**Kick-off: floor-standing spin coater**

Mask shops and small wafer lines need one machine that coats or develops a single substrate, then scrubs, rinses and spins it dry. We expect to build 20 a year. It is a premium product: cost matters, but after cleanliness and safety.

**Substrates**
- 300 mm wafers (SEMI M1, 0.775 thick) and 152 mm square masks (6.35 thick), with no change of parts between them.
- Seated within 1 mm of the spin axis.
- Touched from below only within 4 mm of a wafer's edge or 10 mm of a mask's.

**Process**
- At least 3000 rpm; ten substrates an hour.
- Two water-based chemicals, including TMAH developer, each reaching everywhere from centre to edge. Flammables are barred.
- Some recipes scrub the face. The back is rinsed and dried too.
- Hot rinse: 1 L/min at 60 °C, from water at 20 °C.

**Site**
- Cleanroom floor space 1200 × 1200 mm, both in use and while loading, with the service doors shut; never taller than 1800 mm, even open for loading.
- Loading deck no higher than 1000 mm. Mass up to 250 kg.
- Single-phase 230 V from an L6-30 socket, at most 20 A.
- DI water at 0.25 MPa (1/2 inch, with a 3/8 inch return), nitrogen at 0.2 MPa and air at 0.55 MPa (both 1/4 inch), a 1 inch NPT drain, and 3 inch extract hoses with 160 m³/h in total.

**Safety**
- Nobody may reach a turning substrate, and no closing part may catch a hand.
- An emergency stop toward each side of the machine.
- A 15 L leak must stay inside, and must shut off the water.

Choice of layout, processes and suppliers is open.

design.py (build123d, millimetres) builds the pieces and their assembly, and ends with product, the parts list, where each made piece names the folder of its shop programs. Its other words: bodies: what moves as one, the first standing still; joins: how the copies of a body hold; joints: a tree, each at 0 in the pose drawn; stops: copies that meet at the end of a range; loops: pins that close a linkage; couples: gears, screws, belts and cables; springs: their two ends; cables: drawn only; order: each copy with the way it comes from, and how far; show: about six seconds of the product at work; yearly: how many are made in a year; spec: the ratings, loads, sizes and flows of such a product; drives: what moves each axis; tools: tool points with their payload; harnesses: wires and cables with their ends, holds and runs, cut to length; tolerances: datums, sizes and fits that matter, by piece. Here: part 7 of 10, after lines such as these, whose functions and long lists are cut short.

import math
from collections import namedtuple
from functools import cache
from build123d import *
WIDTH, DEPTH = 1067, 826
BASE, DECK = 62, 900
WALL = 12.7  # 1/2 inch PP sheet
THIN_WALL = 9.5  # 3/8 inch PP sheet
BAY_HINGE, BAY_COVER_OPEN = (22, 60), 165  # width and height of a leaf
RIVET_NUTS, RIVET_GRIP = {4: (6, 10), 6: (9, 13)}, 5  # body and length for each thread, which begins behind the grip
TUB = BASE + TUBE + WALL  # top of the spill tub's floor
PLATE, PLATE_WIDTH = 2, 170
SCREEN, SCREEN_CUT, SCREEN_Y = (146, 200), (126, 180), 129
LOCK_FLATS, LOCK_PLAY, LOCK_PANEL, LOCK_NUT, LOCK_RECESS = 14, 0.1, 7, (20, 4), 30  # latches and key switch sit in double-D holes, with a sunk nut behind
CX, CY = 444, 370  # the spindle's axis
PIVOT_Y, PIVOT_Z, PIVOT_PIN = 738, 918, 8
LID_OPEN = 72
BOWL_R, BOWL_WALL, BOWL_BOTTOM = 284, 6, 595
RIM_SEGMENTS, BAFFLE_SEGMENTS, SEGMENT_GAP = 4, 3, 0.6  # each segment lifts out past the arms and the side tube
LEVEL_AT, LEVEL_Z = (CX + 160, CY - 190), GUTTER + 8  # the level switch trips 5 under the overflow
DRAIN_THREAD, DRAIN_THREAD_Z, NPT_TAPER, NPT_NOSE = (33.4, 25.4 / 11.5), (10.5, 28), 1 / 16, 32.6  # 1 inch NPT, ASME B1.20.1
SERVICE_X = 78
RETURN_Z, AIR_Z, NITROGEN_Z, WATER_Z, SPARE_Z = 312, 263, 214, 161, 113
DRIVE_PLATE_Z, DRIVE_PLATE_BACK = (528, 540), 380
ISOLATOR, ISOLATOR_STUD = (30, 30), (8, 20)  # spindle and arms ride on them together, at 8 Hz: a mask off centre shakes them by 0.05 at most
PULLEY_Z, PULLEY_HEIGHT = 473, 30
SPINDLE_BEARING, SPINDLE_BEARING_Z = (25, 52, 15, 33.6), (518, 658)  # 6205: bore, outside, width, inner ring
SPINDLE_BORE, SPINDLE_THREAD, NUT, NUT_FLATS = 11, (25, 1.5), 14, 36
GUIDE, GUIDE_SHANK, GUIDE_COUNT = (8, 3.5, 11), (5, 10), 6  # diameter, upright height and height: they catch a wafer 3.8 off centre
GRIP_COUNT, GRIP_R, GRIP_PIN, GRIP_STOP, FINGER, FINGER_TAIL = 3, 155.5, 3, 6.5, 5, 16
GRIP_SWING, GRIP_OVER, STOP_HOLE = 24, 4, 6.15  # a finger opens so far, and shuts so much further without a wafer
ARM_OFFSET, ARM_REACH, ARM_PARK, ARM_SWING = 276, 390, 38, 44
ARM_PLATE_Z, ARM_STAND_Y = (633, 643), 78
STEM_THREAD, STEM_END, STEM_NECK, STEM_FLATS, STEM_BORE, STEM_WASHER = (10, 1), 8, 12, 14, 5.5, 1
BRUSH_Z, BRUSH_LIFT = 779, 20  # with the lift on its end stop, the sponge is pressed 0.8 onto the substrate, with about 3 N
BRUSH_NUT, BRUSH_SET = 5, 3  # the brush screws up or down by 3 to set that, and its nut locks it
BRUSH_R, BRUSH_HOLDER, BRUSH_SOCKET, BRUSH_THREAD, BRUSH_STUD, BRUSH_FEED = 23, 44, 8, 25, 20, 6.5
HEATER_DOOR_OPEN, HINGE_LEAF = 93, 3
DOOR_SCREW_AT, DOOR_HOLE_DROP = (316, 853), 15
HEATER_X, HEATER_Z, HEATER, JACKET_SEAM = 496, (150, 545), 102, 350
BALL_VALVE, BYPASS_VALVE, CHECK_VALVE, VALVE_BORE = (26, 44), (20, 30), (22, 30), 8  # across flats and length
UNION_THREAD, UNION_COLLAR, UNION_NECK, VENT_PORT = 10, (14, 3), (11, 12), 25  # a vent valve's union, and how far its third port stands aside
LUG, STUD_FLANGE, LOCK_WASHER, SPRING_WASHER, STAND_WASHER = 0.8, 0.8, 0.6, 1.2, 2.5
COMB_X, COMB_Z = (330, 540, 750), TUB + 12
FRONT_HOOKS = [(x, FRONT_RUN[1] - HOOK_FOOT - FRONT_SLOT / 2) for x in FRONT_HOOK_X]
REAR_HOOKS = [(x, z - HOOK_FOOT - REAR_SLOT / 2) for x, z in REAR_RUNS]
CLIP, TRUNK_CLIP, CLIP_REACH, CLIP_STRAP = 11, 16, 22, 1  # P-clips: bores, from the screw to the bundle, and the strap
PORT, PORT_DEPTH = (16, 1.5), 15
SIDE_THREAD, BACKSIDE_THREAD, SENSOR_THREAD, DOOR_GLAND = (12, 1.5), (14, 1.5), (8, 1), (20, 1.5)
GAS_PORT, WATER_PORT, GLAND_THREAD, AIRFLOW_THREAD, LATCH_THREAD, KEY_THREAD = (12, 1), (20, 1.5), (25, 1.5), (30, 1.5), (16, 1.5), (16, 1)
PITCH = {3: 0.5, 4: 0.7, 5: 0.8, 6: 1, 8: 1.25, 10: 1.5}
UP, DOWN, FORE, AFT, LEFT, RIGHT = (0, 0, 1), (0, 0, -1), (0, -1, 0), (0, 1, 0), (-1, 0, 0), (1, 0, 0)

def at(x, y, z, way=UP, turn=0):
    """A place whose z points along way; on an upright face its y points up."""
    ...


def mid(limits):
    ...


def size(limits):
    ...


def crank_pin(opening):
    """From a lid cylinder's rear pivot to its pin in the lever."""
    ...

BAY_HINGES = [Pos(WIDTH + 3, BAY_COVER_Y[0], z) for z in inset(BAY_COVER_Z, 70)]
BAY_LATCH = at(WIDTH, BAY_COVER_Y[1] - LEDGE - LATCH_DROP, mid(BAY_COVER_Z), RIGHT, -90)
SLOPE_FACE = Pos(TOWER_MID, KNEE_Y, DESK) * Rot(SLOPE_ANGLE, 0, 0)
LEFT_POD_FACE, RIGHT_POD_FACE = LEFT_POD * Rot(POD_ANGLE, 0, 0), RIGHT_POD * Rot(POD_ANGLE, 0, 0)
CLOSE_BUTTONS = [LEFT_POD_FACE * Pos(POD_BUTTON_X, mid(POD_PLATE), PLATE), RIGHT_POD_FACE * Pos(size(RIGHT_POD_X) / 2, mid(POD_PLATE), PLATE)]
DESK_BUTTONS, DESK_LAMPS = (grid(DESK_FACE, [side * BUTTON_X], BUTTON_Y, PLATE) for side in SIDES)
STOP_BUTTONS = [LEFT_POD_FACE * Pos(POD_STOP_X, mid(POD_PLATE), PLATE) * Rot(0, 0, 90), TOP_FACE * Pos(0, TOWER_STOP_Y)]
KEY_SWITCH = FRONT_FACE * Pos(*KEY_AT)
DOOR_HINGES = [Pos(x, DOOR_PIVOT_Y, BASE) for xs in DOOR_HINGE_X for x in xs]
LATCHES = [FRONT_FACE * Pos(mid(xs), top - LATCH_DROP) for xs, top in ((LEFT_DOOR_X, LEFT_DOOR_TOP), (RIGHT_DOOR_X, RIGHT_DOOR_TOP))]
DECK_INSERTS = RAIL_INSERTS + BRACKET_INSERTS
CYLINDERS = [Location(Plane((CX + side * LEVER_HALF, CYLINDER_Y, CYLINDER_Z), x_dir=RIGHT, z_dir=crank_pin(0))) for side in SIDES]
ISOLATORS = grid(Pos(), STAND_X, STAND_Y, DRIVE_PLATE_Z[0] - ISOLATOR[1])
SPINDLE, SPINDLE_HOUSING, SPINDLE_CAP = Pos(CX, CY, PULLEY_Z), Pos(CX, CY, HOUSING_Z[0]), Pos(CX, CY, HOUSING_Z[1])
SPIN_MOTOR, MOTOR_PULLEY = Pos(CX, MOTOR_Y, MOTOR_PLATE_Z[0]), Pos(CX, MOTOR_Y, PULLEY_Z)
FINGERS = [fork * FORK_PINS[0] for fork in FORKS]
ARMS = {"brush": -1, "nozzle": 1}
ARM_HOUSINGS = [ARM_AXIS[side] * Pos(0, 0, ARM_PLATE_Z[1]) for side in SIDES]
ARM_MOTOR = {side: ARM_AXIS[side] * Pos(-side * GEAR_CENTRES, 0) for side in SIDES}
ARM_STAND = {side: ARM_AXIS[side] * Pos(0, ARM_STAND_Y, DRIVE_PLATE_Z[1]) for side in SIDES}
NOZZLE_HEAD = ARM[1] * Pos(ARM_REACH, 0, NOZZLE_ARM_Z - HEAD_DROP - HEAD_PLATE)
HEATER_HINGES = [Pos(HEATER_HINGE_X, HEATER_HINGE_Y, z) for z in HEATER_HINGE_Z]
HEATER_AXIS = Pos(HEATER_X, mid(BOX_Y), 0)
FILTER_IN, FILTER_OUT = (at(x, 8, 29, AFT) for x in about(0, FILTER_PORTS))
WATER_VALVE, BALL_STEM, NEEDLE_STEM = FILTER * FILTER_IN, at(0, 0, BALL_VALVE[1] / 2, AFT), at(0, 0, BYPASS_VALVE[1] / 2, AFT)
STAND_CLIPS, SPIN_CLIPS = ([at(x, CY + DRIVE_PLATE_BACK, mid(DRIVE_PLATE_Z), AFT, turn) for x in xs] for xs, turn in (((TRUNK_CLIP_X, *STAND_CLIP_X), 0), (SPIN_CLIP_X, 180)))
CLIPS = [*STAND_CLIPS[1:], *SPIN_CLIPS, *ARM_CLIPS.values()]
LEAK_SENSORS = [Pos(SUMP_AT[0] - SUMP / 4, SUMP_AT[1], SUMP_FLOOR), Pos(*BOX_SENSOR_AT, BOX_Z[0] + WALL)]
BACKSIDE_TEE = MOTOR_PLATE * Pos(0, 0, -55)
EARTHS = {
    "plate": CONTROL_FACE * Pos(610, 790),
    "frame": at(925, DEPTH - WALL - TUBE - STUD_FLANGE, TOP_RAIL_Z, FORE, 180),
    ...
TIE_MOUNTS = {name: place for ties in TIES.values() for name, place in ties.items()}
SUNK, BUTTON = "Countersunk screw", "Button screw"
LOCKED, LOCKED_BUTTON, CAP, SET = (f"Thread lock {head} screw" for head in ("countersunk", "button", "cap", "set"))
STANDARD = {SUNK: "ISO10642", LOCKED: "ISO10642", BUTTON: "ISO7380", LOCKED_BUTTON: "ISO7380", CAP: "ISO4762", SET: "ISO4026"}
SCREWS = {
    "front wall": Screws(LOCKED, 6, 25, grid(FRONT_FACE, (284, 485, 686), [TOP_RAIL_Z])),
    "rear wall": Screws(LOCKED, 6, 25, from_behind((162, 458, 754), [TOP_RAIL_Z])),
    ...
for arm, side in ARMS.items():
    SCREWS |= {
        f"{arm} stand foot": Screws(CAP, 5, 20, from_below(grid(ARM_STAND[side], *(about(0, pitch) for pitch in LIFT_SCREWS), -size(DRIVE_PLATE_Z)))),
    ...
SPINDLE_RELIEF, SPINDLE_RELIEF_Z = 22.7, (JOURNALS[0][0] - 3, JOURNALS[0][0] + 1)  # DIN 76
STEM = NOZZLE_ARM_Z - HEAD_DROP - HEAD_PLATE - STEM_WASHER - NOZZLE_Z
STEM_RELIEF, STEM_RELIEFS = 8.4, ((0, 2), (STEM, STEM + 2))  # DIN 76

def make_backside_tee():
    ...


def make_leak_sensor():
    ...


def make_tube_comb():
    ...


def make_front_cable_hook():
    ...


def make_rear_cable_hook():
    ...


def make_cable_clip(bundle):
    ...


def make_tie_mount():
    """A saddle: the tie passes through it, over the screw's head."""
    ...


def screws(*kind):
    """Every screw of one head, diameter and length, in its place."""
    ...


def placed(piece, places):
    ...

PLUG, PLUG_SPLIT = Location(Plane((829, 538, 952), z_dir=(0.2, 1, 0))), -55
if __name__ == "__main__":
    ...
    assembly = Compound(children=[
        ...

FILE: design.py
        BACKSIDE_TEE * make_backside_tee(),  # Backside tee-1
        *placed(make_leak_sensor(), LEAK_SENSORS),  # Leak sensor
        *placed(make_tube_comb(), [at(x, 0, TUB, RIGHT) for x in COMB_X]),  # Tube comb
        *placed(make_front_cable_hook(), [at(x, WALL, z, RIGHT) for x, z in FRONT_HOOKS]),  # Front cable hook

        *placed(make_rear_cable_hook(), [at(x + THIN_WALL, DEPTH - WALL, z, LEFT) for x, z in REAR_HOOKS]),  # Rear cable hook
        *placed(make_cable_clip(CLIP), CLIPS),  # Cable clip
        STAND_CLIPS[0] * make_cable_clip(TRUNK_CLIP),  # Trunk clip-1
        *placed(make_tie_mount(), TIE_MOUNTS.values()),  # Tie mount

        *screws(BUTTON, 3, 6),  # Button screw M3x6
        *screws(BUTTON, 3, 10),  # Button screw M3x10
        *screws(BUTTON, 3, 12),  # Button screw M3x12
        *screws(BUTTON, 3, 20),  # Button screw M3x20
        *screws(BUTTON, 3, 25),  # Button screw M3x25
        *screws(BUTTON, 4, 6),  # Button screw M4x6
        *screws(BUTTON, 4, 8),  # Button screw M4x8
        *screws(BUTTON, 4, 10),  # Button screw M4x10
        *screws(BUTTON, 4, 12),  # Button screw M4x12
        *screws(BUTTON, 4, 16),  # Button screw M4x16
        *screws(BUTTON, 4, 30),  # Button screw M4x30
        *screws(BUTTON, 4, 35),  # Button screw M4x35
        *screws(BUTTON, 5, 12),  # Button screw M5x12
        *screws(BUTTON, 5, 14),  # Button screw M5x14
        *screws(BUTTON, 5, 16),  # Button screw M5x16
        *screws(BUTTON, 5, 25),  # Button screw M5x25
        *screws(BUTTON, 6, 10),  # Button screw M6x10
        *screws(SUNK, 3, 8),  # Countersunk screw M3x8
        *screws(SUNK, 3, 10),  # Countersunk screw M3x10
        *screws(SUNK, 3, 12),  # Countersunk screw M3x12
        *screws(SUNK, 3, 16),  # Countersunk screw M3x16
        *screws(SUNK, 4, 12),  # Countersunk screw M4x12
        *screws(SUNK, 4, 14),  # Countersunk screw M4x14
        *screws(SUNK, 4, 25),  # Countersunk screw M4x25
        *screws(SUNK, 4, 30),  # Countersunk screw M4x30
        *screws(LOCKED_BUTTON, 4, 8),  # Thread lock button screw M4x8
        *screws(LOCKED_BUTTON, 4, 10),  # Thread lock button screw M4x10
        *screws(LOCKED_BUTTON, 4, 16),  # Thread lock button screw M4x16
        *screws(LOCKED_BUTTON, 5, 12),  # Thread lock button screw M5x12
        *screws(LOCKED_BUTTON, 6, 16),  # Thread lock button screw M6x16
        *screws(LOCKED, 4, 16),  # Thread lock countersunk screw M4x16
        *screws(LOCKED, 4, 20),  # Thread lock countersunk screw M4x20
        *screws(LOCKED, 5, 20),  # Thread lock countersunk screw M5x20
        *screws(LOCKED, 6, 25),  # Thread lock countersunk screw M6x25
        *screws(CAP, 3, 14),  # Thread lock cap screw M3x14
        *screws(CAP, 4, 20),  # Thread lock cap screw M4x20
        *screws(CAP, 5, 10),  # Thread lock cap screw M5x10
        *screws(CAP, 5, 20),  # Thread lock cap screw M5x20
        *screws(CAP, 5, 25),  # Thread lock cap screw M5x25
        *screws(CAP, 6, 25),  # Thread lock cap screw M6x25
        *screws(CAP, 8, 20),  # Thread lock cap screw M8x20
        *screws(CAP, 10, 60),  # Thread lock cap screw M10x60
        *screws(SET, 3, 5),  # Thread lock set screw M3x5
        *screws(SET, 4, 5),  # Thread lock set screw M4x5
        *screws(SET, 5, 8),  # Thread lock set screw M5x8
        *screws(SET, 6, 10),  # Thread lock set screw M6x10
    ])

# ---------------------------------------------------------------- product

WHITE, BLACK, GREY, IVORY = "#f1f1ee plastic", "#161616 plastic", "#c4c6c4 plastic", "#ece5d6 plastic"
ANODISED, STAINLESS = "#1a1a1a anodised", "stainless steel"


def made(material, finish, *names):
    return {name: {"folder": name.lower().replace(" ", "_"), "material": material, "finish": finish} for name in names}


def bought(what, finish, material, grams, *threads):
    return {"bought": what, "finish": finish, "material": material, "grams": grams} | ({"threads": list(threads)} if threads else {})


def thread(male, d, pitch, zs, x=0, y=0):
    return {"male": male, "d": d, "pitch": pitch, "from": [x, y, zs[0]], "to": [x, y, zs[1]]}


def screw_threads(home, name, grip, first=0, count=None):
    """The tapped holes of a bought unit, which its screws enter after passing through grip."""
    group = SCREWS[name]
    ends = [[list((home.inverse() * place * Pos(0, 0, -depth)).position) for depth in (grip, group.length + 3 * PITCH[group.d])] for place in group.places[first:][:count]]
    return [{"male": False, "d": group.d, "pitch": PITCH[group.d], "from": start, "to": end} for start, end in ends]


def one(*names):
    return [f"{name}-1" for name in names]


def nth(number, *names):
    return [f"{name}-{number}" for name in names]


def every(count, *names):
    return [f"{name}-{k + 1}" for name in names for k in range(count)]


def screws_of(*names):
    """The copies of the screws of these fastenings."""
    counted, found = {}, {}
    for name, group in SCREWS.items():
        piece = f"{group.head} M{group.d}x{group.length}"
        found[name] = [f"{piece}-{counted.get(piece, 0) + k + 1}" for k in range(len(group.places))]
        counted[piece] = counted.get(piece, 0) + len(group.places)
    return [copy for name in names for copy in found[name]]


def outward(place):
    return [round(value, 6) for value in Plane(place).z_dir]


def point(place, x=0, y=0, z=0):
    return [round(value, 3) for value in (place * Pos(x, y, z)).position]


def put(copies, way=UP, travel=60):
    return {"put": copies, "from": list(way), "travel": travel}


def each(copies, way=UP, travel=60):
    return [put([copy], way, travel) for copy in copies]


def led(copies, *moves):
    return {"put": copies, "path": [list(move) for move in moves]}


def fasten(*names, then=()):
    """One step for the screws of a fastening that point the same way; then: their further way out of the cabinet."""
    steps = []
    for name in names:
        ways, travel = {}, SCREWS[name].length + 10
        for copy, place in zip(screws_of(name), SCREWS[name].places):
            ways.setdefault(tuple(outward(place)), []).append(copy)
        steps += [led(copies, Vector(way) * travel, *then) if then else put(copies, way, travel) for way, copies in ways.items()]
    return steps


def group(name, steps, way=UP, travel=60):
    return [{"group": name, "steps": steps}, put([f"@{name}"], way, travel)]


SCREEN_UNIT = "7 inch touchscreen panel 24 V 10 W"
PUSH_BUTTON = "guarded push button 22 mm with return spring, lit 24 V"
PILOT_LAMP = "pilot lamp 22 mm LED 24 V 0.5 W"
EMERGENCY_STOP = "emergency stop button 22 mm, latching mushroom"
KEY_UNIT = "key switch 16 mm 24 V 1 A, two positions with detent"
TORQUE_HINGE = "concealed torque hinge, adjustable from 3 to 10 N m, with stop at 90 degrees"
BUTT_HINGE = "stainless butt hinge 60 x 44"
LATCH = "quarter-turn latch with wing knob and detent"
BAY_LOCK = "quarter-turn cabinet lock with double-bit insert and detent"
LID_CYLINDER = "pneumatic cylinder bore 32 stroke 100 with rod clevis 8 x 32, flow restrictors and pilot check valves"
LIFT_CYLINDER = "guided pneumatic cylinder bore 20 stroke 20 with stainless rods, reed switches and pilot check valve"
SPIN_SERVO = "servo motor 80 frame 230 V 750 W 2.4 N m 3000 rpm with encoder"
SPINDLE_BEARING_UNIT = "deep-groove ball bearing 6205-2Z C3"  # C3, as the upper one is pressed on both rings
ARM_STEPPER = "closed-loop stepper motor NEMA 17 24 V 30 W 0.45 N m with encoder"
CONTACTOR = "contactor 3-pole 230 V 40 A, coil 24 V"
PLUG_UNIT = "locking plug NEMA L6-30P 250 V 30 A"
SCRUB_BRUSH = "PVA nodule brush 50 mm on PP hub, M10"
BALL_VALVE_UNIT = "PVDF ball valve 1/2 inch flare, M16 with face seal, quarter turn with stops"
VENT_VALVE_UNIT = "PP 3/2 solenoid valve, two 1/4 inch flare ports and a union nut M16 with face seal, normally venting, 24 V 4 W"

pieces = {
    **made("stainless steel 304", STAINLESS, "Base side rail", "Base front rail", "Base rear rail", "Base drive rail", "Frame post", "Top front rail",
           "Top rear rail", "Top side rail", "Rail sleeve", "Foot block", "Stand spacer", "Grip spring", "Belt guard", "Heater bracket", "Coupling bracket"),
    **made("PP", WHITE, "Front wall", "Door mullion", "Rear wall", "Left wall", "Right wall", "Tower cheek", "Tower desk", "Tower slope", "Tower top",
           "Bay partition", "Bay floor", "Tub floor", "Tub sill", "Blank cover", "Rear panel", "Bay cover", "Pod left cheek", "Pod right cheek",
           "Left pod top", "Right pod top", "Left pod apron", "Right pod apron", "Left door", "Right door", "Deck", "Deck side cover", "Deck rear cover",
           "Door window frame", "Lid", "Window spacer", "Chamber end wall", "Chamber side wall", "Chamber floor", "Bowl wall", "Bowl floor", "Bowl collar", "Baffle skirt", "Baffle ring",
           "Splash rim", "Left splash rim", "Right splash rim", "Arm boss", "Arm hood", "Exhaust flange", "Vent flange", "Brush holder", "Heater door", "Heater box side",
           "Heater box hinge side", "Heater box end", "Heater box shelf", "Heater box sill", "Plumbing panel", "Header block", "Canister ring", "Bottle cup",
           "Tube comb", "Front cable hook", "Rear cable hook", "Door stop", "Duct support", "Elbow support", "Drain support", "Tub apron", "Rinse tee",
           "Tub sump", "Sump bridge", "Suction pipe", "Left drip lip", "Middle drip lip", "Right drip lip"),
    **made("PP", IVORY, "Exhaust stub", "Short cross duct", "Long cross duct", "Short rear duct", "Long rear duct", "Exhaust collar", "Drain stub",
           "Drain cross pipe", "Drain rear pipe", "Drain outlet", "Overflow pipe", "Duct boss"),
    **made("PP", BLACK, "Chuck"),
    **made("PEEK", BLACK, "Finger fork", "Grip finger", "Wafer guide"),
    **made("PVC", WHITE, "Switchgear plate"),
    **made("PVC", "clear", "Door window", "Round window", "Arc window"),
    **made("PC", "clear", "Heater box cover"),
    **made("rubber EPDM", "black rubber", "Head gland", "Brush gland"),
    **made("foam", "black rubber", "Lid gasket", "Arc window seal", "Door window gasket"),  # closed-cell EPDM sponge
    **made("aluminium 5052-H32", ANODISED, "Left pod plate", "Right pod plate", "Desk plate", "Screen plate"),
    **made("galvanised steel DX51D", "zinc steel", "Control plate"),
    **made("FR4", "#1d6b3a plastic", "Interface board"),
    **made("aluminium 6061-T6", ANODISED, "Left lid bar", "Right lid bar", "Left hinge block", "Right hinge block", "Left lid lever", "Right lid lever", "Hinge bracket"),
    **made("aluminium 6061-T6", "aluminium", "Stand post", "Drive plate", "Motor pillar", "Motor plate", "Spindle housing", "Seal cap", "Arm plate",
           "Arm riser", "Arm housing", "Arm gear"),
    **made("stainless steel 316", STAINLESS, "Spindle", "Bearing spacer", "Bearing nut", "Height shim", "Arm shaft", "Arm spacer", "Arm pinion"),
    **made("stainless steel 316L", STAINLESS, "Side tube", "Backside tube", "Backside nozzle", "Nozzle arm", "Nozzle head", "Nozzle stem", "Brush arm", "Brush cap",
           "Chuck hub", "Clamp ring"),
    **{f"{head} M{d}x{length}": {"bought": f"{STANDARD[head]} M{d}x{length}", "finish": STAINLESS, "material": "stainless steel 316"} for head, d, length, _ in SCREWS.values()},
    "Heater door screw": {"bought": "ISO7380 M6x25", "finish": STAINLESS, "material": "stainless steel 316"},
    "Deck insert": {"bought": "INSERT M5x8"},
    "Wall insert": {"bought": "INSERT M6x12"},
    "Board standoff": {"bought": "STANDOFF M3x12"},
    "Clevis pin": bought("grooved clevis pin 8 x 19 with head", STAINLESS, "stainless steel 304", 9),
    "Clevis clip": {"bought": "DIN6799 6", "finish": STAINLESS, "material": "stainless steel 304"},
    "Stop pin": {"bought": "ISO2338 10x26", "finish": STAINLESS, "material": "stainless steel 304"},
    "Lever dowel": {"bought": "ISO2338 6x16", "finish": STAINLESS, "material": "stainless steel 304"},
    "Anchor pin": bought("centre-grooved pin 2 x 24, necked at both ends", STAINLESS, "stainless steel 316", 0.6),
    "Finger pin": bought("knurled pin 3 x 14, straight knurl at one end", STAINLESS, "stainless steel 316", 0.8),
    **{f"Rivet nut M{d}": bought(f"knurled thin-head rivet nut M{d}", STAINLESS, "stainless steel 304", grams, thread(False, d, PITCH[d], (-RIVET_GRIP, -RIVET_NUTS[d][1])))
       for d, grams in ((4, 1), (6, 3.3))},
    "Lock nut M5": {"bought": "ISO7040 M5", "finish": STAINLESS, "material": "stainless steel 304"},
    "Earth nut": {"bought": "ISO4032 M5", "finish": STAINLESS, "material": "stainless steel 304"},
    "Plate earth stud": {"bought": "STUD M5x16"},
    "Frame earth stud": bought("weld stud ISO 13918 PT M5 x 12, stainless", STAINLESS, "stainless steel 304", 2, thread(True, 5, PITCH[5], (0, 12))),
    "Panel earth stud": bought("weld stud ISO 13918 PT M5 x 12, aluminium", "aluminium", "aluminium 5052-H32", 0.7, thread(True, 5, PITCH[5], (0, 12))),
    "Stand washer": bought("conical spring washer DIN 6796 10.5", STAINLESS, "stainless spring steel 301", 6.5),
    "Foot lock nut": {"bought": "ISO4035 M12", "finish": STAINLESS, "material": "stainless steel 304"},
    "Spring washer": bought("conical spring washer DIN 6796 5.3", STAINLESS, "stainless spring steel 301", 0.7),
    "Post seal": {"bought": "ORING 24x3", "material": "rubber EPDM"},
    "Hood seal": {"bought": "ORING 16x2", "material": "rubber EPDM"},
    "Isolator": bought("rubber-metal mount 30 x 30 with M8 stud and socket, high damping, 75 N/mm, 15 N/mm in shear", "black rubber", "rubber CR", 48,
                       thread(True, ISOLATOR_STUD[0], PITCH[8], (0, -ISOLATOR_STUD[1])), *screw_threads(ISOLATORS[0], "stand heads", size(DRIVE_PLATE_Z), count=1)),
    "Brush lock nut": bought("PP thin nut M10", WHITE, "PP", 0.6, thread(False, 10, PITCH[10], (BRUSH_SET, BRUSH_SET + BRUSH_NUT))),
    "Wave washer": bought("bearing preload wave washer 43 x 51.6 x 0.5, free height 4, 180 N", "steel", "spring steel", 2.5) | {"flexible": True},
    "Stem washer": bought("EPDM sealing washer 10 x 13.5 x 1.2", "black rubber", "rubber EPDM", 0.09),
    "Spindle bearing inner ring": bought(SPINDLE_BEARING_UNIT, "steel", "bearing steel 100Cr6", 45),
    "Spindle bearing outer ring": bought(SPINDLE_BEARING_UNIT, "steel", "bearing steel 100Cr6", 85),
    **{f"Nose bearing {ring} ring": {"bought": "BEARING 6800", "finish": STAINLESS, "material": "stainless steel 440C"} for ring in ("inner", "outer")},  # sealed, 2RS
    "Arm bearing inner ring": {"bought": "BEARING 6004"},
    "Arm bearing outer ring": {"bought": "BEARING 6004"},
    "Levelling foot": bought("levelling foot M12, pad 45", STAINLESS, "stainless steel 304", 190, thread(True, 12, 1.75, (19, BASE + 22))),
    "Touchscreen case": bought(SCREEN_UNIT, "#b9b9b4 plastic", "PC-ABS V0", 520, *screw_threads(SLOPE_FACE * Pos(0, SCREEN_Y, PLATE), "screen", PLATE)),
    "Touchscreen front": bought(SCREEN_UNIT, "#38383a plastic", "PC", 20),
    "Touchscreen glass": bought(SCREEN_UNIT, "#93938e plastic", "glass", 60),
    "Button bezel": bought(PUSH_BUTTON, "chrome", "zinc", 45, thread(True, 22, 1, (0, -14))),
    "Close button": bought(PUSH_BUTTON, "#123f9c plastic", "PC", 6),
    "Start button": bought(PUSH_BUTTON, "#17935c plastic", "PC", 6),
    "Stop button": bought(PUSH_BUTTON, "#7d1a1c plastic", "PC", 6),
    "Lamp bezel": bought(PILOT_LAMP, "chrome", "zinc", 35, thread(True, 22, 1, (0, -14))),
    "Alarm lamp lens": bought(PILOT_LAMP, "#f4660f plastic", "PC", 8),
    "Power lamp lens": bought(PILOT_LAMP, "#e6e0ee plastic", "PC", 8),
    "Emergency stop guard": bought("guard ring for emergency stop, SEMI S2", "#efb810 plastic", "PA6", 35),
    "Emergency stop body": bought(EMERGENCY_STOP, BLACK, "PA6", 20, thread(True, 22, 1, (2, -14))),
    "Emergency stop button": bought(EMERGENCY_STOP, "#d81e1e plastic", "PA6", 15),
    "Contact block": bought("mounting collar with two contacts and lamp holder 24 V 3 A", BLACK, "PA6", 40, thread(False, 22, 1, (0, -14))),
    "USB plate": bought("single-gang wall plate with USB A socket", "#efe7da plastic", "PC", 45),
    "Key switch": bought(KEY_UNIT, BLACK, "PA6", 25, thread(True, *KEY_THREAD, (0, -WALL))),
    "Key switch nut": bought("notched ring nut M16 x 1 for 16 mm switches", BLACK, "PA6-GF30", 0.7, thread(False, *KEY_THREAD, (0, LOCK_NUT[1]))),
    "Key": bought(KEY_UNIT, "chrome", "nickel silver", 12),
    "Key ring": bought("split key ring 19 mm", "chrome", "spring steel", 0.5),
    "Spare key": bought("spare key", "chrome", "nickel silver", 5),
    "Left door hinge base": bought(TORQUE_HINGE, STAINLESS, "stainless steel 304", 50),
    "Right door hinge base": bought(TORQUE_HINGE, STAINLESS, "stainless steel 304", 50),
    "Door hinge leaf": bought(TORQUE_HINGE, STAINLESS, "stainless steel 304", 55, *screw_threads(DOOR_HINGES[0], "left door", WALL, count=2)),
    "Bay hinge base": bought(BUTT_HINGE, STAINLESS, "stainless steel 304", 27),
    "Bay hinge leaf": bought(BUTT_HINGE, STAINLESS, "stainless steel 304", 22),
    "Latch housing": bought(LATCH, BLACK, "PA6-GF30", 8, thread(True, *LATCH_THREAD, (0, -WALL))),
    "Latch knob": bought(LATCH, BLACK, "PA6-GF30", 18, *screw_threads(LATCHES[0], "left cam", 0.2)),
    "Bay lock housing": bought(BAY_LOCK, BLACK, "PA6-GF30", 8, thread(True, *LATCH_THREAD, (0, -WALL))),
    "Bay lock insert": bought(BAY_LOCK, "chrome", "zinc", 16, *screw_threads(LATCHES[0], "left cam", 0.2)),
    "Latch nut": bought("flat nut M16 x 1.5 for quarter-turn latch", BLACK, "PA6-GF30", 0.8, thread(False, *LATCH_THREAD, (0, LOCK_NUT[1]))),
    "Latch cam": bought("flat cam 34 mm for quarter-turn latch", STAINLESS, "stainless steel 304", 16),
    "Shoulder screw": bought("shoulder screw ISO 7379 8 x 10, M6 with thread lock", STAINLESS, "stainless steel 304", 11, thread(True, 6, 1, (0, -11))),
    "Pivot bush": bought("flanged plain bush 8 x 10 x 7", GREY, "acetal (POM)", 1),
    "Lid cylinder barrel": bought(LID_CYLINDER, STAINLESS, "stainless steel 304", 420),
    "Lid cylinder rod": bought(LID_CYLINDER, "chrome", "stainless steel 304", 260),
    "Lid interlock switch": bought("coded RFID safety switch 24 V, two channels, assured range 15", "#c0281e plastic", "PBT-GF30", 30),
    "Lid tag": bought("coded RFID disc tag 22 x 2", BLACK, "PBT-GF30", 1.1),
    "Nose seal": bought("dry-running PTFE shaft lip seal 10 x 22 x 7", IVORY, "PTFE", 2),
    "Spindle seal": bought("dry-running PTFE shaft lip seal 32 x 47 x 7", IVORY, "PTFE", 10),
    "Side tube fitting": bought("bored-through compression fitting 1/4 inch, M12 with face seal", STAINLESS, "stainless steel 316", 30, thread(True, *SIDE_THREAD, (0, -WALL))),
    "Side tube union": bought("compression union 1/4 inch, steel tube to PFA tube", STAINLESS, "stainless steel 316", 30),
    "Backside fitting": bought("bored-through compression fitting 8 mm with PTFE ferrules, M14", STAINLESS, "stainless steel 316", 40, thread(True, *BACKSIDE_THREAD, (0, -8))),
    "Duct elbow": bought("PP socket elbow 63 mm", IVORY, "PP", 120),
    "Drain elbow": bought("PP socket elbow 32 mm", IVORY, "PP", 45),
    "Push-fit duct elbow": bought("PP elbow 63 mm, one long socket push-fit with EPDM lip ring", IVORY, "PP", 148),
    "Push-fit drain elbow": bought("PP elbow 32 mm, one long socket push-fit with EPDM lip ring", IVORY, "PP", 60),
    "Airflow switch": bought("exhaust airflow switch M30 24 V 1 W", BLACK, "PBT-GF30", 120, thread(True, *AIRFLOW_THREAD, (-26, -44))),
    "Exhaust pressure switch": bought("differential pressure switch 20 to 200 Pa, set to open under 45 Pa, 24 V 1 A", GREY, "PA6", 110),
    "Level switch": bought("PFA optical level switch M12 with face seal, 24 V 0.5 W", WHITE, "PFA", 14, thread(True, *GAS_PORT, (0, BOWL_BOTTOM - LEVEL_Z + 5))),
    "Water return fitting": bought("PFA bulkhead flare fitting 3/8 inch", WHITE, "PFA", 20, thread(True, *PORT, (0, -30))),
    "Air inlet fitting": bought("bulkhead push-in fitting 1/4 inch", STAINLESS, "stainless steel 316", 35, thread(True, *GAS_PORT, (0, -30))),
    "Nitrogen inlet fitting": bought("PFA bulkhead flare fitting 1/4 inch", WHITE, "PFA", 12, thread(True, *GAS_PORT, (0, -30))),
    "Water inlet fitting": bought("PFA bulkhead flare fitting 1/2 inch", WHITE, "PFA", 40, thread(True, *WATER_PORT, (0, -30))),
    "Water inlet valve": bought("PVDF solenoid valve 1/2 inch flare, union nut M20, normally closed, 24 V 8 W", IVORY, "PVDF", 240, thread(False, *WATER_PORT, (-WALL, 0))),
    "Water return valve": bought("PVDF solenoid valve 3/8 inch flare, union nut M16, normally open, 24 V 8 W", IVORY, "PVDF", 240, thread(False, *PORT, (-WALL, 0))),
    "Tub drain fitting": bought("PP self-sealing quick coupling 3/8 inch, M20 with face seal", WHITE, "PP", 10, thread(True, *WATER_PORT, (0, -WALL))),
    "Spindle pulley": bought("toothed pulley 5M, 40 teeth, bore 22", "aluminium", "aluminium 6061-T6", 170, *screw_threads(SPINDLE, "spindle pulley", 0)),
    "Motor pulley": bought("toothed pulley 5M, 44 teeth, bore 19", "aluminium", "aluminium 6061-T6", 210, *screw_threads(MOTOR_PULLEY, "motor pulley", -1.5)),
    "Parallel key": bought("parallel key DIN 6885 A 6 x 6 x 20", "steel", "steel C45", 5),
    "Spin belt": bought("toothed belt 550-5M-15", "black rubber", "rubber CR", 32),
    "Spin motor case": bought(SPIN_SERVO, "black paint", "aluminium 6061-T6", 2500),
    "Spin motor shaft": bought(SPIN_SERVO, "steel", "steel C45", 250),
    "Wafer": bought("silicon wafer 300 x 0.775", "#4a4c52 paint", "crystal silicon", 128) | {"prop": True},
    "Lift cylinder body": bought(LIFT_CYLINDER, "aluminium", "aluminium 6061-T6", 420, *screw_threads(ARM_STAND[-1], "brush stand foot", size(DRIVE_PLATE_Z))),
    "Lift cylinder slide": bought(LIFT_CYLINDER, STAINLESS, "stainless steel 304", 270, *screw_threads(ARM_STAND[-1], "brush stand head", size(ARM_PLATE_Z))),
    "Arm motor case": bought(ARM_STEPPER, "black paint", "aluminium 6061-T6", 420, *screw_threads(ARM_MOTOR[1] * Pos(0, 0, ARM_PLATE_Z[1]), "nozzle motor", size(ARM_PLATE_Z))),
    "Arm motor shaft": bought(ARM_STEPPER, "steel", "steel C45", 38),
    "Home sensor": bought("inductive home switch M8 24 V", STAINLESS, "stainless steel 304", 18, thread(True, *SENSOR_THREAD, (0, -15))),
    "Spray nozzle": bought("fan spray nozzle M10 x 1 with PTFE seat, 0.5 L/min", STAINLESS, "stainless steel 316", 13, thread(False, *STEM_THREAD, (0, -STEM_END))),
    "Nozzle elbow": bought("compression elbow for 4 mm tube, female M10 x 1 with face seal", STAINLESS, "stainless steel 316", 28, thread(False, *STEM_THREAD, (0, STEM_END))),
    "Brush": bought(SCRUB_BRUSH, WHITE, "PP", 8, thread(True, 10, 1.5, (0, BRUSH_STUD))),
    "Brush sponge": bought(SCRUB_BRUSH, IVORY, "foam", 3),
    "Heater hinge base": bought("pin half of an in-line lift-off hinge 64 mm", "black paint", "zinc", 50, *screw_threads(HEATER_HINGES[0], "hinge bases", WALL, count=2)),
    "Heater hinge leaf": bought("socket half of an in-line lift-off hinge 64 mm", "black paint", "zinc", 65),
    "Box plug": bought("PP blanking plug M16", WHITE, "PP", 5, thread(True, *PORT, (0, -WALL))),
    "Heater rail": bought("top-hat rail 35 x 7.5 x 260", "zinc steel", "steel DC01", 85),
    "Control rail": bought("top-hat rail 35 x 7.5 x 470", "zinc steel", "steel DC01", 160),
    "Heater breaker": bought("circuit breaker 2-pole 230 V 16 A", GREY, "PA6 V0", 240),
    "Heater contactor": bought(CONTACTOR, "#2a2a2a plastic", "PA6 V0", 800),
    "Heater contactor front": bought(CONTACTOR, GREY, "PA6 V0", 40),
    "Solid-state relay": bought("solid-state relay 230 V 20 A with heat sink, input 24 V", GREY, "PA6 V0", 350),
    "Cover interlock switch": bought("plunger interlock switch 24 V 5 A, two channels, overtravel 4", "#a89a74 plastic", "PA6 V0", 35),
    "Water heater": bought("in-line DI water heater 230 V 3000 W with thermocouple, thermostat and thermal cut-out", STAINLESS, "stainless steel 316L", 5200,
                           *screw_threads(HEATER_AXIS * Pos(0, 0, HEATER_Z[0]), "heater ends", 3 + LOCK_WASHER)),
    "Feed elbow": bought("PFA long-stem compression elbow 3/8 inch", WHITE, "PFA", 18),
    "Lower heater jacket": bought("wrap-round lagging 20 x 200", "#e9e6dc plastic", "foam", 140),
    "Upper heater jacket": bought("wrap-round lagging 20 x 195", "#e9e6dc plastic", "foam", 140),
    "Jacket tie": bought("cable tie 7.6 x 500", IVORY, "PA6", 6),
    "Cable sleeve": bought("glass-fibre sleeving 22 x 312", "black rubber", "silicone", 35),
    "Cable tie": bought("cable tie 4.8 x 120 on screw-down base", WHITE, "PA6", 2),
    "Lead tie": bought("cable tie 4.8 x 90 on screw-down base", WHITE, "PA6", 1.8),
    "Lock washer": bought("serrated lock washer DIN 6798 A 6.4", STAINLESS, "stainless steel 304", 0.3),
    "Earth terminal": bought("green-yellow rail terminal 4 mm2", "#6f8f2f plastic", "PA6 V0", 16),
    "Cable clip": bought("P-clip 11 mm", WHITE, "PA6", 0.8),
    "Trunk clip": bought("P-clip 16 mm", WHITE, "PA6", 0.9),
    "Tie mount": bought("screw-down saddle 22 x 16 for cable ties to 4.8", WHITE, "PA6", 2.8),
    "Conduit gland": bought("gland M20 for corrugated conduit 13 mm, with strain relief", BLACK, "PA6", 8, thread(True, *DOOR_GLAND, (0, -WALL))),
    "Door cable gland": bought("cable gland M20 with slit multi-hole insert and strain relief", BLACK, "PA6", 9, thread(True, *DOOR_GLAND, (0, -WALL))),
    "Rail end stop": bought("end stop for top-hat rail", "#8d9094 plastic", "PA6 V0", 12),
    "Wire duct": bought("slotted wire duct 25 x 80 x 470", "#8d9094 plastic", "PVC", 100),
    "Wire duct cover": bought("cover for wire duct 25 x 470", "#8d9094 plastic", "PVC", 38),
    "Field duct": bought("slotted wire duct 40 x 80 x 470", "#8d9094 plastic", "PVC", 115),
    "Field duct cover": bought("cover for wire duct 40 x 470", "#8d9094 plastic", "PVC", 52),
    "Mains duct": bought("slotted wire duct 25 x 80 x 495", "#8d9094 plastic", "PVC", 105),
    "Mains duct cover": bought("cover for wire duct 25 x 495", "#8d9094 plastic", "PVC", 40),
    "Servo drive": bought("servo drive 230 V 750 W with safe torque off and braking resistor", "#2a2a2a plastic", "PC-ABS V0", 1300),
    "Terminal strip": bought("six three-deck rail terminals 6 mm2, 600 V 30 A, with bridges: fuse, supply and twin earth; slow fuses 5 x 20, two each of 2, 3.15 and 6.3 A",
                             "#8d9094 plastic", "PA6 V0", 330),
    "Safety terminal strip": bought("twenty double-deck rail terminals 4 mm2 with bridges, 600 V 30 A", "#8d9094 plastic", "PA6 V0", 340),
    "Fused terminal strip": bought("ten bridged double-deck rail terminals 4 mm2, one for the feed and nine with a fuse 5 x 20 in the plus deck: two of 4 A, two of 2 A, five of 1 A",
                                   "#8d9094 plastic", "PA6 V0", 250),
    "Main breaker": bought("lockable main circuit breaker 2-pole 230 V 20 A", GREY, "PA6 V0", 240),
    "Earth-leakage switch": bought("earth-leakage switch 2-pole 230 V 25 A 30 mA", GREY, "PA6 V0", 210),
    "Main contactor": bought("contactor 3-pole 230 V 25 A with mirror contact to IEC 60947-4-1, coil 24 V", GREY, "PA6 V0", 520),
    "Safety relay": bought("safety relay 24 V 3 W, two channels, six safety contacts and a signal contact", "#efb810 plastic", "PA6 V0", 330),
    "Standstill monitor": bought("safe standstill relay 24 V 3 W, which measures the voltage on the motor leads", "#efb810 plastic", "PA6 V0", 200),
    "Two-hand relay": bought("two-hand control relay 24 V 3 W, ISO 13851 type IIIC, 0.5 s", "#efb810 plastic", "PA6 V0", 200),
    "Safety power supply": bought("power supply 230 V to 24 V 30 W", "#2a2a2a plastic", "PC-ABS V0", 130),
    "Control power supply": bought("power supply 230 V to 24 V 240 W", GREY, "PC-ABS V0", 1000),
    "Controller": bought("programmable controller 24 V 12 W, 24 inputs, 24 outputs, 2 analogue inputs, 3 axes", "#4b5058 plastic", "PC-ABS V0", 520),
    "Stepper drive": bought("closed-loop stepper drive 24 V 3 A with safe torque off, on rail clip", "#2a2a2a plastic", "PC-ABS V0", 280),
    "Earth lug": bought("crimped ring lug M5, 4 mm2", "zinc steel", "copper", 1.8),
    "Earth lock washer": bought("serrated lock washer DIN 6798 A 5.3", STAINLESS, "stainless steel 304", 0.3),
    "Bay fan": bought("fan 80 x 25, 24 V 2 W, 55 m3/h", BLACK, "PBT-GF30", 90),
    **{f"{name} cable entry": bought("cable entry plate 64 x 64 with gasket and clamping multi-hole grommets, IP65", GREY, "PA6", 22) for name in ("Front", "Rear", "Floor")},
    "Cord gland": bought("cable gland M25 with strain relief", BLACK, "PA6", 25, thread(True, *GLAND_THREAD, (0, -WALL))),
    "Plug body": bought(PLUG_UNIT, BLACK, "PA6", 90),
    "Plug clamp": bought(PLUG_UNIT, IVORY, "PA6", 35),
    "Plug face": bought(PLUG_UNIT, IVORY, "PA6", 25),
    "Plug blade": bought(PLUG_UNIT, "brass", "brass C260", 2.8),
    "Canister": bought("pressure canister 3.5 L 0.7 MPa with dip tube and relief valve", STAINLESS, "stainless steel 316L", 2000),
    "Quick coupling": bought("panel quick coupling 1/4 inch, M12", STAINLESS, "stainless steel 316", 60, thread(True, *GAS_PORT, (0, -14))),
    "Process valve": bought("air-operated PTFE diaphragm valve 1/4 inch, normally closed, with flow needle", IVORY, "PTFE", 170),
    "Regulator": bought("filter-regulator 0.05 to 0.85 MPa with gauge", GREY, "aluminium 6061-T6", 330),
    "Solenoid manifold": bought("bottom-ported manifold of eight solenoid valves 24 V 1 W each, the lid's with two coils, three separate commons", GREY, "aluminium 6061-T6", 960),
    "Water filter": bought("capsule filter 0.1 micron with head", IVORY, "PP", 260,
                           *[{"male": False, "d": 16, "pitch": 1.5, "from": point(port), "to": point(port, z=-14)} for port in (FILTER_IN, FILTER_OUT)]),
    "Water ball valve": bought(BALL_VALVE_UNIT, IVORY, "PVDF", 48, thread(True, *PORT, (0, -WALL))),
    "Water valve handle": bought(BALL_VALVE_UNIT, "#c0281e plastic", "PVDF", 12),
    "Bypass needle valve": bought("PVDF needle and check valve 3/8 inch flare, M16 with face seal", IVORY, "PVDF", 28, thread(True, *PORT, (0, -WALL))),
    "Flare fitting": bought("PFA flare fitting 1/4 inch, M16 with face seal", WHITE, "PFA", 16, thread(True, *PORT, (0, -WALL))),
    "Wide flare fitting": bought("PFA flare fitting 3/8 inch, M16 with face seal", WHITE, "PFA", 14, thread(True, *PORT, (0, -WALL))),
    "Tube reducer": bought("PFA stem reducer 1/4 inch to 4 mm", WHITE, "PFA", 3),
    "Check valve": bought("PP check valve with EPDM seat, M16 male at both ends with face seals", WHITE, "PP", 12,
                          thread(True, *PORT, (0, -WALL)), thread(True, *PORT, (CHECK_VALVE[1] - WALL, CHECK_VALVE[1]))),
    "Canister vent valve": bought(VENT_VALVE_UNIT, GREY, "PP", 110),
    "Union nut": bought(VENT_VALVE_UNIT, WHITE, "PP", 4, thread(False, *PORT, (-UNION_THREAD, UNION_COLLAR[1]))),
    "Flow switch": bought("PVDF paddle flow switch M16 with face seal, closes at 0.5 L/min, reed contact 24 V 1 A", IVORY, "PVDF", 60, thread(True, *PORT, (0, -WALL))),
    "Header blank": bought("PP blanking plug M16 with face seal", WHITE, "PP", 5, thread(True, *PORT, (0, -WALL))),
    "Backside tee": bought("PFA compression tee 8 mm with two check valves", WHITE, "PFA", 28),
    "Leak sensor": bought("optical leak sensor 24 V 0.5 W", GREY, "PFA", 22),
}
pieces["Drain outlet"]["threads"] = [thread(True, *DRAIN_THREAD, DRAIN_THREAD_Z)]
pieces["Rear wall"]["threads"] = [thread(False, *port, (0, WALL), SERVICE_X, z) for port, z in ((WATER_PORT, WATER_Z), (PORT, RETURN_Z))]
pieces["Brush holder"]["threads"] = [thread(False, 10, PITCH[10], (BRUSH_NUT + BRUSH_SET, BRUSH_THREAD))]
pieces["Spindle"]["threads"] = [thread(True, *SPINDLE_THREAD, (PULLEY_HEIGHT, SPINDLE_RELIEF_Z[0]))]
pieces["Bearing nut"]["threads"] = [thread(False, *SPINDLE_THREAD, (0, -NUT))]
pieces["Nozzle stem"]["threads"] = [thread(True, *STEM_THREAD, zs) for zs in ((0, -STEM_END), (STEM_RELIEFS[1][1], STEM + STEM_NECK))]


def arm_rotor(arm, n):
    return nth(n, "Arm shaft", "Arm spacer", "Arm gear", "Arm hood", "Hood seal") + [f"Arm bearing inner ring-{2 * n - k}" for k in (0, 1)] + screws_of(f"{arm} gear", f"{arm} flag", f"{arm} tube")


# Each button: its moving copy, its fixed copy and its place.
BUTTONS = {
    "left close button": ("Close button-1", "Button bezel-1", CLOSE_BUTTONS[0]),
    "right close button": ("Close button-2", "Button bezel-2", CLOSE_BUTTONS[1]),
    "start button": ("Start button-1", "Button bezel-3", DESK_BUTTONS[0]),
    "stop button": ("Stop button-1", "Button bezel-4", DESK_BUTTONS[1]),
    "front emergency stop": ("Emergency stop button-1", "Emergency stop body-1", STOP_BUTTONS[0]),
    "top emergency stop": ("Emergency stop button-2", "Emergency stop body-2", STOP_BUTTONS[1]),
}
HANDS = {1: "left", 2: "right"}
GRIPS = {k + 1: f"grip finger {k + 1}" for k in range(GRIP_COUNT)}
MOUNTS, BOX_FACES = dict(zip(TIE_MOUNTS, every(len(TIE_MOUNTS), "Tie mount"))), ("door", "box side", "hinge side")
ARM_CLIP_COPIES = dict(zip(ARMS, every(len(CLIPS), "Cable clip")[-len(ARMS):]))

bodies = {
    "frame": one("Base side rail"),
    "lid": one("Lid", "Round window", "Arc window", "Arc window seal", "Left lid bar", "Right lid bar", "Left hinge block", "Right hinge block", "Lid tag")
    + every(8, "Window spacer") + one("Left lid lever", "Right lid lever") + every(4, "Pivot bush", "Lever dowel")
    + screws_of("round window", "arc window", "lid bars", "block tops", "block sides", "levers", "lid tag"),
    **{f"{hand} lid barrel": nth(n, "Lid cylinder barrel") for n, hand in HANDS.items()},
    **{f"{hand} lid rod": nth(n, "Lid cylinder rod", "Clevis pin", "Clevis clip") for n, hand in HANDS.items()},
    "spindle": one("Spindle", "Bearing spacer", "Bearing nut", "Spindle pulley", "Parallel key", "Nose bearing outer ring", "Nose seal", "Height shim")
    + one("Chuck hub", "Chuck", "Clamp ring", "Wafer") + every(2, "Spindle bearing inner ring") + every(GUIDE_COUNT, "Wafer guide")
    + every(GRIP_COUNT, "Finger fork") + every(2 * GRIP_COUNT, "Finger pin", "Grip spring") + every(2 * GRIP_COUNT, "Anchor pin")[::2]
    + screws_of("bearing nut", "spindle pulley", "chuck", "clamp ring", "forks"),
    **{name: nth(n, "Grip finger") + nth(2 * n, "Anchor pin") for n, name in GRIPS.items()},

    "spin rotor": one("Spin motor shaft", "Motor pulley") + ["Parallel key-2"] + screws_of("motor pulley"),
    "brush carriage": one("Lift cylinder slide", "Arm plate", "Arm housing", "Arm motor case", "Stop pin", "Home sensor")
    + every(2, "Arm bearing outer ring") + [ARM_CLIP_COPIES["brush"]] + screws_of("brush stand head", "brush housing", "brush motor", "brush clip"),
    "brush arm": arm_rotor("brush", 1) + one("Brush arm", "Brush cap", "Brush holder", "Brush gland", "Brush lock nut", "Brush", "Brush sponge") + screws_of("brush holder"),
    "nozzle arm": arm_rotor("nozzle", 2) + one("Nozzle arm", "Nozzle head", "Head gland") + every(2, "Nozzle elbow", "Nozzle stem", "Stem washer", "Spray nozzle"),
    **{f"{arm} rotor": nth(n, "Arm motor shaft", "Arm pinion") + screws_of(f"{arm} pinion") for n, arm in enumerate(ARMS, 1)},
    "left door": one("Left door", "Door window", "Door window gasket", "Door window frame", "Latch housing", "Latch nut", "Left drip lip") + every(2, "Door hinge leaf") + screws_of("left door", "door pane"),
    "right door": ["Right door-1", "Latch housing-2", "Latch nut-2", "Right drip lip-1", "Door hinge leaf-3", "Door hinge leaf-4"] + screws_of("right door"),
    **{f"{hand} latch": nth(n, "Latch knob", "Latch cam") + screws_of(f"{hand} cam") for n, hand in HANDS.items()},
    "bay cover": one("Bay cover", "Bay lock housing") + nth(3, "Latch nut") + every(2, "Bay hinge leaf") + screws_of("bay cover"),
    "bay latch": ["Bay lock insert-1", "Latch cam-3"] + screws_of("bay cam"),
    "heater door": one("Heater door", "Heater box side", "Heater box hinge side", "Box plug", "Heater box shelf", "Heater box sill", "Heater box cover",
                       "Switchgear plate", "Heater rail", "Heater breaker", "Heater contactor", "Heater contactor front", "Solid-state relay",
                       "Cover interlock switch", "Water heater", "Lower heater jacket", "Upper heater jacket", "Cable sleeve", "Earth terminal", "Feed elbow")
    + one("Conduit gland", "Door cable gland") + [MOUNTS[face] for face in BOX_FACES]
    + nth(2, "Leak sensor") + every(4, "Lock washer") + every(3, "Lead tie") + every(2, "Heater hinge leaf", "Heater box end", "Heater bracket", "Jacket tie", "Cable tie")
    + screws_of("hinge leaves", "box cover", "back plate", "box rail", "box switch", "cable ties", "lead ties", *[f"{face} ties" for face in BOX_FACES], "heater ends", "heater brackets"),
    "heater door screw": one("Heater door screw"),
    **{name: [cap] for name, (cap, _, _) in BUTTONS.items()},
    "water valve": one("Water valve handle"),
    "key": one("Key", "Key ring", "Spare key"),  # ring and spare key dangle from it
    "plug": one("Plug body", "Plug clamp", "Plug face") + every(3, "Plug blade"),
}


def join(how, first, others):
    return [[other, first, how] for other in others]


def chain(how, *copies):
    return [[a, b, how] for a, b in zip(copies, copies[1:])]


joins = [
    # TIG welds, dressed flush where a wall lies on them
    *[weld for k in range(4) for weld in join("weld", f"Foot block-{k + 1}", [f"Frame post-{k + 1}", f"Base side rail-{k // 2 + 1}", f"Base {('front', 'rear')[k % 2]} rail-1"])],
    *[weld for rail in every(2, "Base side rail") for weld in join("weld", rail, every(2, "Base drive rail"))],
    *join("weld", "Top front rail-1", ["Frame post-1", "Frame post-3"] + every(3, "Top side rail")),
    *join("weld", "Top rear rail-1", ["Frame post-2", "Frame post-4"] + every(3, "Top side rail")),
    *[[f"Rail sleeve-{k + 1}", f"Base drive rail-{k % 2 + 1}", "weld"] for k in range(4)],
    ["Brush cap-1", "Brush arm-1", "weld"],
    ["Nozzle head-1", "Nozzle arm-1", "weld"],
    ["Backside nozzle-1", "Backside tube-1", "weld"],
    # Stud welds
    ["Frame earth stud-1", "Top rear rail-1", "weld"],
    ["Panel earth stud-1", "Desk plate-1", "weld"],
    ["Panel earth stud-2", "Screen plate-1", "weld"],
    # Hot-gas welds with PP rod
    *join("weld", "Left wall-1", one("Front wall", "Rear wall", "Tub floor", "Drain support") + every(2, "Tub sill")),
    *join("weld", "Right wall-1", one("Front wall", "Rear wall", "Tub floor", "Bay floor", "Tower desk", "Tower slope", "Tower top") + every(2, "Tub sill")),
    *join("weld", "Tub floor-1", one("Plumbing panel", "Duct support", "Elbow support", "Bottle cup", "Tub sump", "Sump bridge") + every(2, "Tub sill", "Canister ring") + every(3, "Tube comb")),
    *chain("weld", "Tub sill-2", "Tub apron-1", "Rear wall-1"),
    ["Tub apron-2", "Tub sill-1", "weld"],
    ["Suction pipe-1", "Sump bridge-1", "weld"],
    *[[f"{lip} drip lip-1", f"{panel}-1", "weld"] for lip, panel in (("Left", "Left door"), ("Middle", "Door mullion"), ("Right", "Right door"))],
    *join("weld", "Bay floor-1", one("Front wall", "Rear wall")),
    *join("weld", "Front wall-1", every(3, "Front cable hook") + every(4, "Door stop")),
    *join("weld", "Rear wall-1", every(2, "Rear cable hook")),
    *join("weld", "Plumbing panel-1", every(2, "Header block") + one("Rinse tee", "Duct support")),
    *join("weld", "Bay partition-1", one("Bay floor", "Front wall", "Rear wall", "Tower cheek")),
    *join("weld", "Tower cheek-1", one("Tower desk", "Tower slope", "Tower top", "Front wall", "Rear wall")),
    *join("weld", "Front wall-1", one("Door mullion") + every(2, "Pod left cheek", "Pod right cheek")),
    *[[f"{hand.title()} pod {panel}-1", f"Pod {side} cheek-{n}", "weld"] for n, hand in HANDS.items() for panel in ("top", "apron") for side in HANDS.values()],
    *join("weld", "Deck-1", every(2, "Chamber end wall", "Chamber side wall")),
    *join("weld", "Chamber floor-1", every(2, "Chamber end wall", "Chamber side wall", "Arm boss") + one("Bowl wall")),
    *join("weld", "Bowl floor-1", one("Bowl wall", "Bowl collar", "Drain stub", "Overflow pipe") + every(2, "Exhaust stub")),
    *[[*nth(k + 1, "Baffle ring", "Baffle skirt"), "weld"] for k in range(BAFFLE_SEGMENTS)],
    *chain("weld", "Push-fit duct elbow-1", "Short cross duct-1", "Duct elbow-1", "Short rear duct-1", "Exhaust collar-1", "Exhaust flange-1"),
    *chain("weld", "Push-fit duct elbow-2", "Long cross duct-1", "Duct elbow-2", "Long rear duct-1", "Exhaust collar-2", "Exhaust flange-2"),
    *chain("weld", "Push-fit drain elbow-1", "Drain cross pipe-1", "Drain elbow-1", "Drain rear pipe-1", "Drain outlet-1"),
    ["Duct boss-1", "Short cross duct-1", "weld"],
    *join("weld", "Long cross duct-1", every(4, "Duct boss")[1:]),
    ["Exhaust collar-3", "Vent flange-1", "weld"],
    *join("weld", "Heater door-1", one("Heater box side", "Heater box hinge side", "Heater box shelf") + every(2, "Heater box end")),
    *[weld for side in one("Heater box side", "Heater box hinge side") for weld in join("weld", side, one("Heater box shelf", "Heater box sill") + every(2, "Heater box end"))],
    # Fits, ferrules and clips
    *[[f"{inner}-{n}", f"{outer}-{n}", "press"] for n in HANDS for inner, outer in (("Hood seal", "Arm hood"), ("Stop pin", "Arm plate"))],
    *[[f"Hood seal-{n}", f"{arm.title()} arm-1", "press"] for n, arm in enumerate(ARMS, 1)],
    ["Head gland-1", "Nozzle arm-1", "press"],
    *[[f"Pivot bush-{n + k}", f"{hand.title()} lid lever-1", "press"] for n, hand in HANDS.items() for k in (0, 2)],
    *[[f"Lever dowel-{2 * n - k}", f"{hand.title()} lid lever-1", "press"] for n, hand in HANDS.items() for k in (0, 1)],
    *[[f"Clevis clip-{n}", f"Clevis pin-{n}", "snap"] for n in HANDS],
    *join("press", "Spindle-1", every(2, "Spindle bearing inner ring")),
    ["Spindle bearing outer ring-2", "Spindle housing-1", "press"],
    *[[f"Arm bearing {ring} ring-{2 * n - k}", f"{seat}-{n}", "press"] for n in HANDS for k, ring, seat in ((0, "inner", "Arm shaft"), (1, "outer", "Arm housing"))],
    ["Spindle seal-1", "Seal cap-1", "press"],
    *join("press", "Spindle-1", one("Nose bearing outer ring", "Nose seal")),
    *join("press", "Chuck-1", every(GUIDE_COUNT, "Wafer guide")),
    ["Wall insert-1", "Rear wall-1", "press"],  # knurled, and set hot
    *join("press", "Deck-1", every(len(DECK_INSERTS), "Deck insert")),  # knurled, and set hot
    *join("press", "Control plate-1", every(4, "Board standoff") + one("Plate earth stud")),
    ["Lid gasket-1", "Deck-1", "press"],
    *[[f"Finger pin-{2 * n - k}", f"Finger fork-{n}", "press"] for n in GRIPS for k in (0, 1)],
    *[[f"Anchor pin-{2 * n - k}", f"{seat}-{n}", "press"] for n in GRIPS for k, seat in enumerate(("Grip finger", "Finger fork"))],
    # Rivet nuts are upset behind the wall, and tubes are gripped by ferrules
    *[[nut, f"Top {('front', 'rear')[k // 3]} rail-1", "crimp"] for k, nut in enumerate(every(6, "Rivet nut M6"))],
    *join("crimp", "Base front rail-1", every(8, "Rivet nut M4")),
    *join("crimp", "Side tube-1", one("Side tube fitting", "Side tube union")),
    *[[*nth(n, "Tube reducer", "Process valve"), "crimp"] for n in (1, 2)],
    ["Feed elbow-1", "Water heater-1", "crimp"],
    *join("crimp", "Backside tube-1", one("Backside fitting", "Backside tee")),
    *join("snap", "Heater rail-1", one("Heater breaker", "Heater contactor", "Solid-state relay", "Earth terminal")),
    *join("snap", "Control rail-1", one("Safety terminal strip", "Controller", "Two-hand relay") + every(2, "Safety relay", "Stepper drive", "Rail end stop")),
    *join("snap", "Control rail-2", every(2, "Main contactor") + every(4, "Rail end stop")[2:]),
    *join("snap", "Control rail-2", one("Terminal strip", "Fused terminal strip", "Main breaker", "Earth-leakage switch", "Standstill monitor", "Safety power supply", "Control power supply")),
    *[[*one(f"{duct} cover", duct), "snap"] for duct in ("Wire duct", "Field duct", "Mains duct")],
    ["Jacket tie-1", "Lower heater jacket-1", "tie"],
    ["Jacket tie-2", "Upper heater jacket-1", "tie"],
    *join("tie", "Cable sleeve-1", every(2, "Cable tie")),
    *join("glue", "Touchscreen case-1", one("Touchscreen front", "Touchscreen glass")),  # bonded by the screen's maker
    *chain("linked", "Spare key-1", "Key ring-1", "Key-1"),
    *join("rests", "Tub floor-1", every(2, "Canister")),
    ["Leak sensor-1", "Tub sump-1", "rests"], ["Leak sensor-2", "Heater box end-2", "rests"],
    *join("rests", "Bowl floor-1", every(BAFFLE_SEGMENTS, "Baffle skirt")),
    ["Wafer-1", "Chuck-1", "rests"],
]


def joint(name, kind, on, place, axis, limits=None, moves=None, **more):
    return {"name": name, "type": kind, "on": on, "moves": moves or name, "at": point(place), "axis": list(axis)} | ({"range": list(limits)} if limits else {}) | more


LID_STROKE = crank_pin(0).length - crank_pin(LID_OPEN).length
UNSCREWED = 26 * 360

joints = [
    joint("lid", "hinge", "frame", Pos(CX, PIVOT_Y, PIVOT_Z), LEFT, (0, LID_OPEN)),
    *[joint(f"{hand} lid barrel", "hinge", "frame", CYLINDERS[n - 1], RIGHT, (-3, 9)) for n, hand in HANDS.items()],
    *[joint(f"{hand} lid rod", "slide", f"{hand} lid barrel", CYLINDERS[n - 1] * Pos(0, 0, 180), outward(CYLINDERS[0]), (-LID_STROKE, 0)) for n, hand in HANDS.items()],
    joint("spin", "hinge", "frame", Pos(CX, CY, mid(SPINDLE_BEARING_Z)), UP, moves="spindle"),
    *[joint(name, "hinge", "spindle", FINGERS[n - 1], outward(FINGERS[n - 1]), (-GRIP_SWING, 0)) for n, name in GRIPS.items()],
    joint("spin rotor", "hinge", "frame", SPIN_MOTOR, UP),
    joint("brush lift", "slide", "frame", ARM_STAND[-1] * Pos(0, 0, 40), UP, (-BRUSH_LIFT, 0), "brush carriage"),
    joint("brush arm", "hinge", "brush carriage", ARM_HOUSINGS[0], UP, (0, ARM_SWING)),
    joint("brush rotor", "hinge", "brush carriage", ARM_MOTOR[-1] * Pos(0, 0, ARM_PLATE_Z[1]), UP),
    joint("nozzle arm", "hinge", "frame", ARM_HOUSINGS[1], DOWN, (0, ARM_SWING)),
    joint("nozzle rotor", "hinge", "frame", ARM_MOTOR[1] * Pos(0, 0, ARM_PLATE_Z[1]), DOWN),
    *[joint(f"{hand} door", "hinge", "frame", DOOR_HINGES[2 * n - 2], RIGHT, (0, 90), after={f"{hand} latch": 90},
            holds_by=[f"Left door hinge base-{n}", f"Door hinge leaf-{2 * n - 1}"]) for n, hand in HANDS.items()],
    *[joint(f"{hand} latch", "hinge", f"{hand} door", LATCHES[n - 1], FORE, (0, 90), holds_by=nth(n, "Latch housing", "Latch knob")) for n, hand in HANDS.items()],
    joint("bay cover", "hinge", "frame", BAY_HINGES[0], DOWN, (0, BAY_COVER_OPEN), after={"bay latch": 90}, holds_by="hand"),
    joint("bay latch", "hinge", "bay cover", BAY_LATCH, RIGHT, (0, 90), holds_by=one("Bay lock housing", "Bay lock insert")),
    joint("heater door screw", "screw", "frame", Pos(DOOR_SCREW_AT[0], DEPTH, DOOR_SCREW_AT[1]), AFT, (0, UNSCREWED), pitch=1, comes_out=True),
    joint("heater door", "hinge", "frame", HEATER_HINGES[0], DOWN, (0, HEATER_DOOR_OPEN), after={"heater door screw": UNSCREWED}, holds_by="hand"),
    # The emergency stops latch; the other buttons are held out by their own springs
    *[joint(name, "slide", "frame", place, outward(place), (-3, 0), holds_by=[bezel, cap]) for name, (cap, bezel, place) in BUTTONS.items()],
    joint("water valve", "hinge", "frame", WATER_VALVE * BALL_STEM, outward(WATER_VALVE * BALL_STEM), (0, 90), holds_by=one("Water ball valve", "Water valve handle")),
    joint("key", "hinge", "frame", KEY_SWITCH, FORE, (0, 90), holds_by=one("Key switch", "Key")),
    joint("plug", "ball", "frame", PLUG, outward(PLUG), (-10, 10), slack=True),
]

# ---------------------------------------------------------------- order of assembly

POD_OUT, SLOPE_OUT = outward(LEFT_POD_FACE), outward(SLOPE_FACE)
POD_IN = [-value for value in POD_OUT]
ARM_OUT = outward(NOZZLE_HEAD * at(0, 0, 0, RIGHT))


def duct_run(name, elbow, cross, corner, rear, way, back=AFT, bosses=()):
    return group(name, [put([cross]), *each(bosses), put([corner], -Vector(way)), put([elbow], way), put([rear], back)], FORE, DEPTH)


def pod(n, hand):
    return group(f"{hand} pod", [put(nth(n, "Pod left cheek")), *each(one(f"{hand.title()} pod top", f"{hand.title()} pod apron") + nth(n, "Pod right cheek"), RIGHT)], FORE)


def earth(name, *stud):
    n, way = list(EARTHS).index(name) + 1, outward(EARTHS[name])
    steps = each([*stud, *nth(n, "Earth lug", "Earth lock washer")], way, 20)
    return steps + (fasten("stand earth") if name == "stand" else [put(nth(n, "Earth nut"), way, 20)])
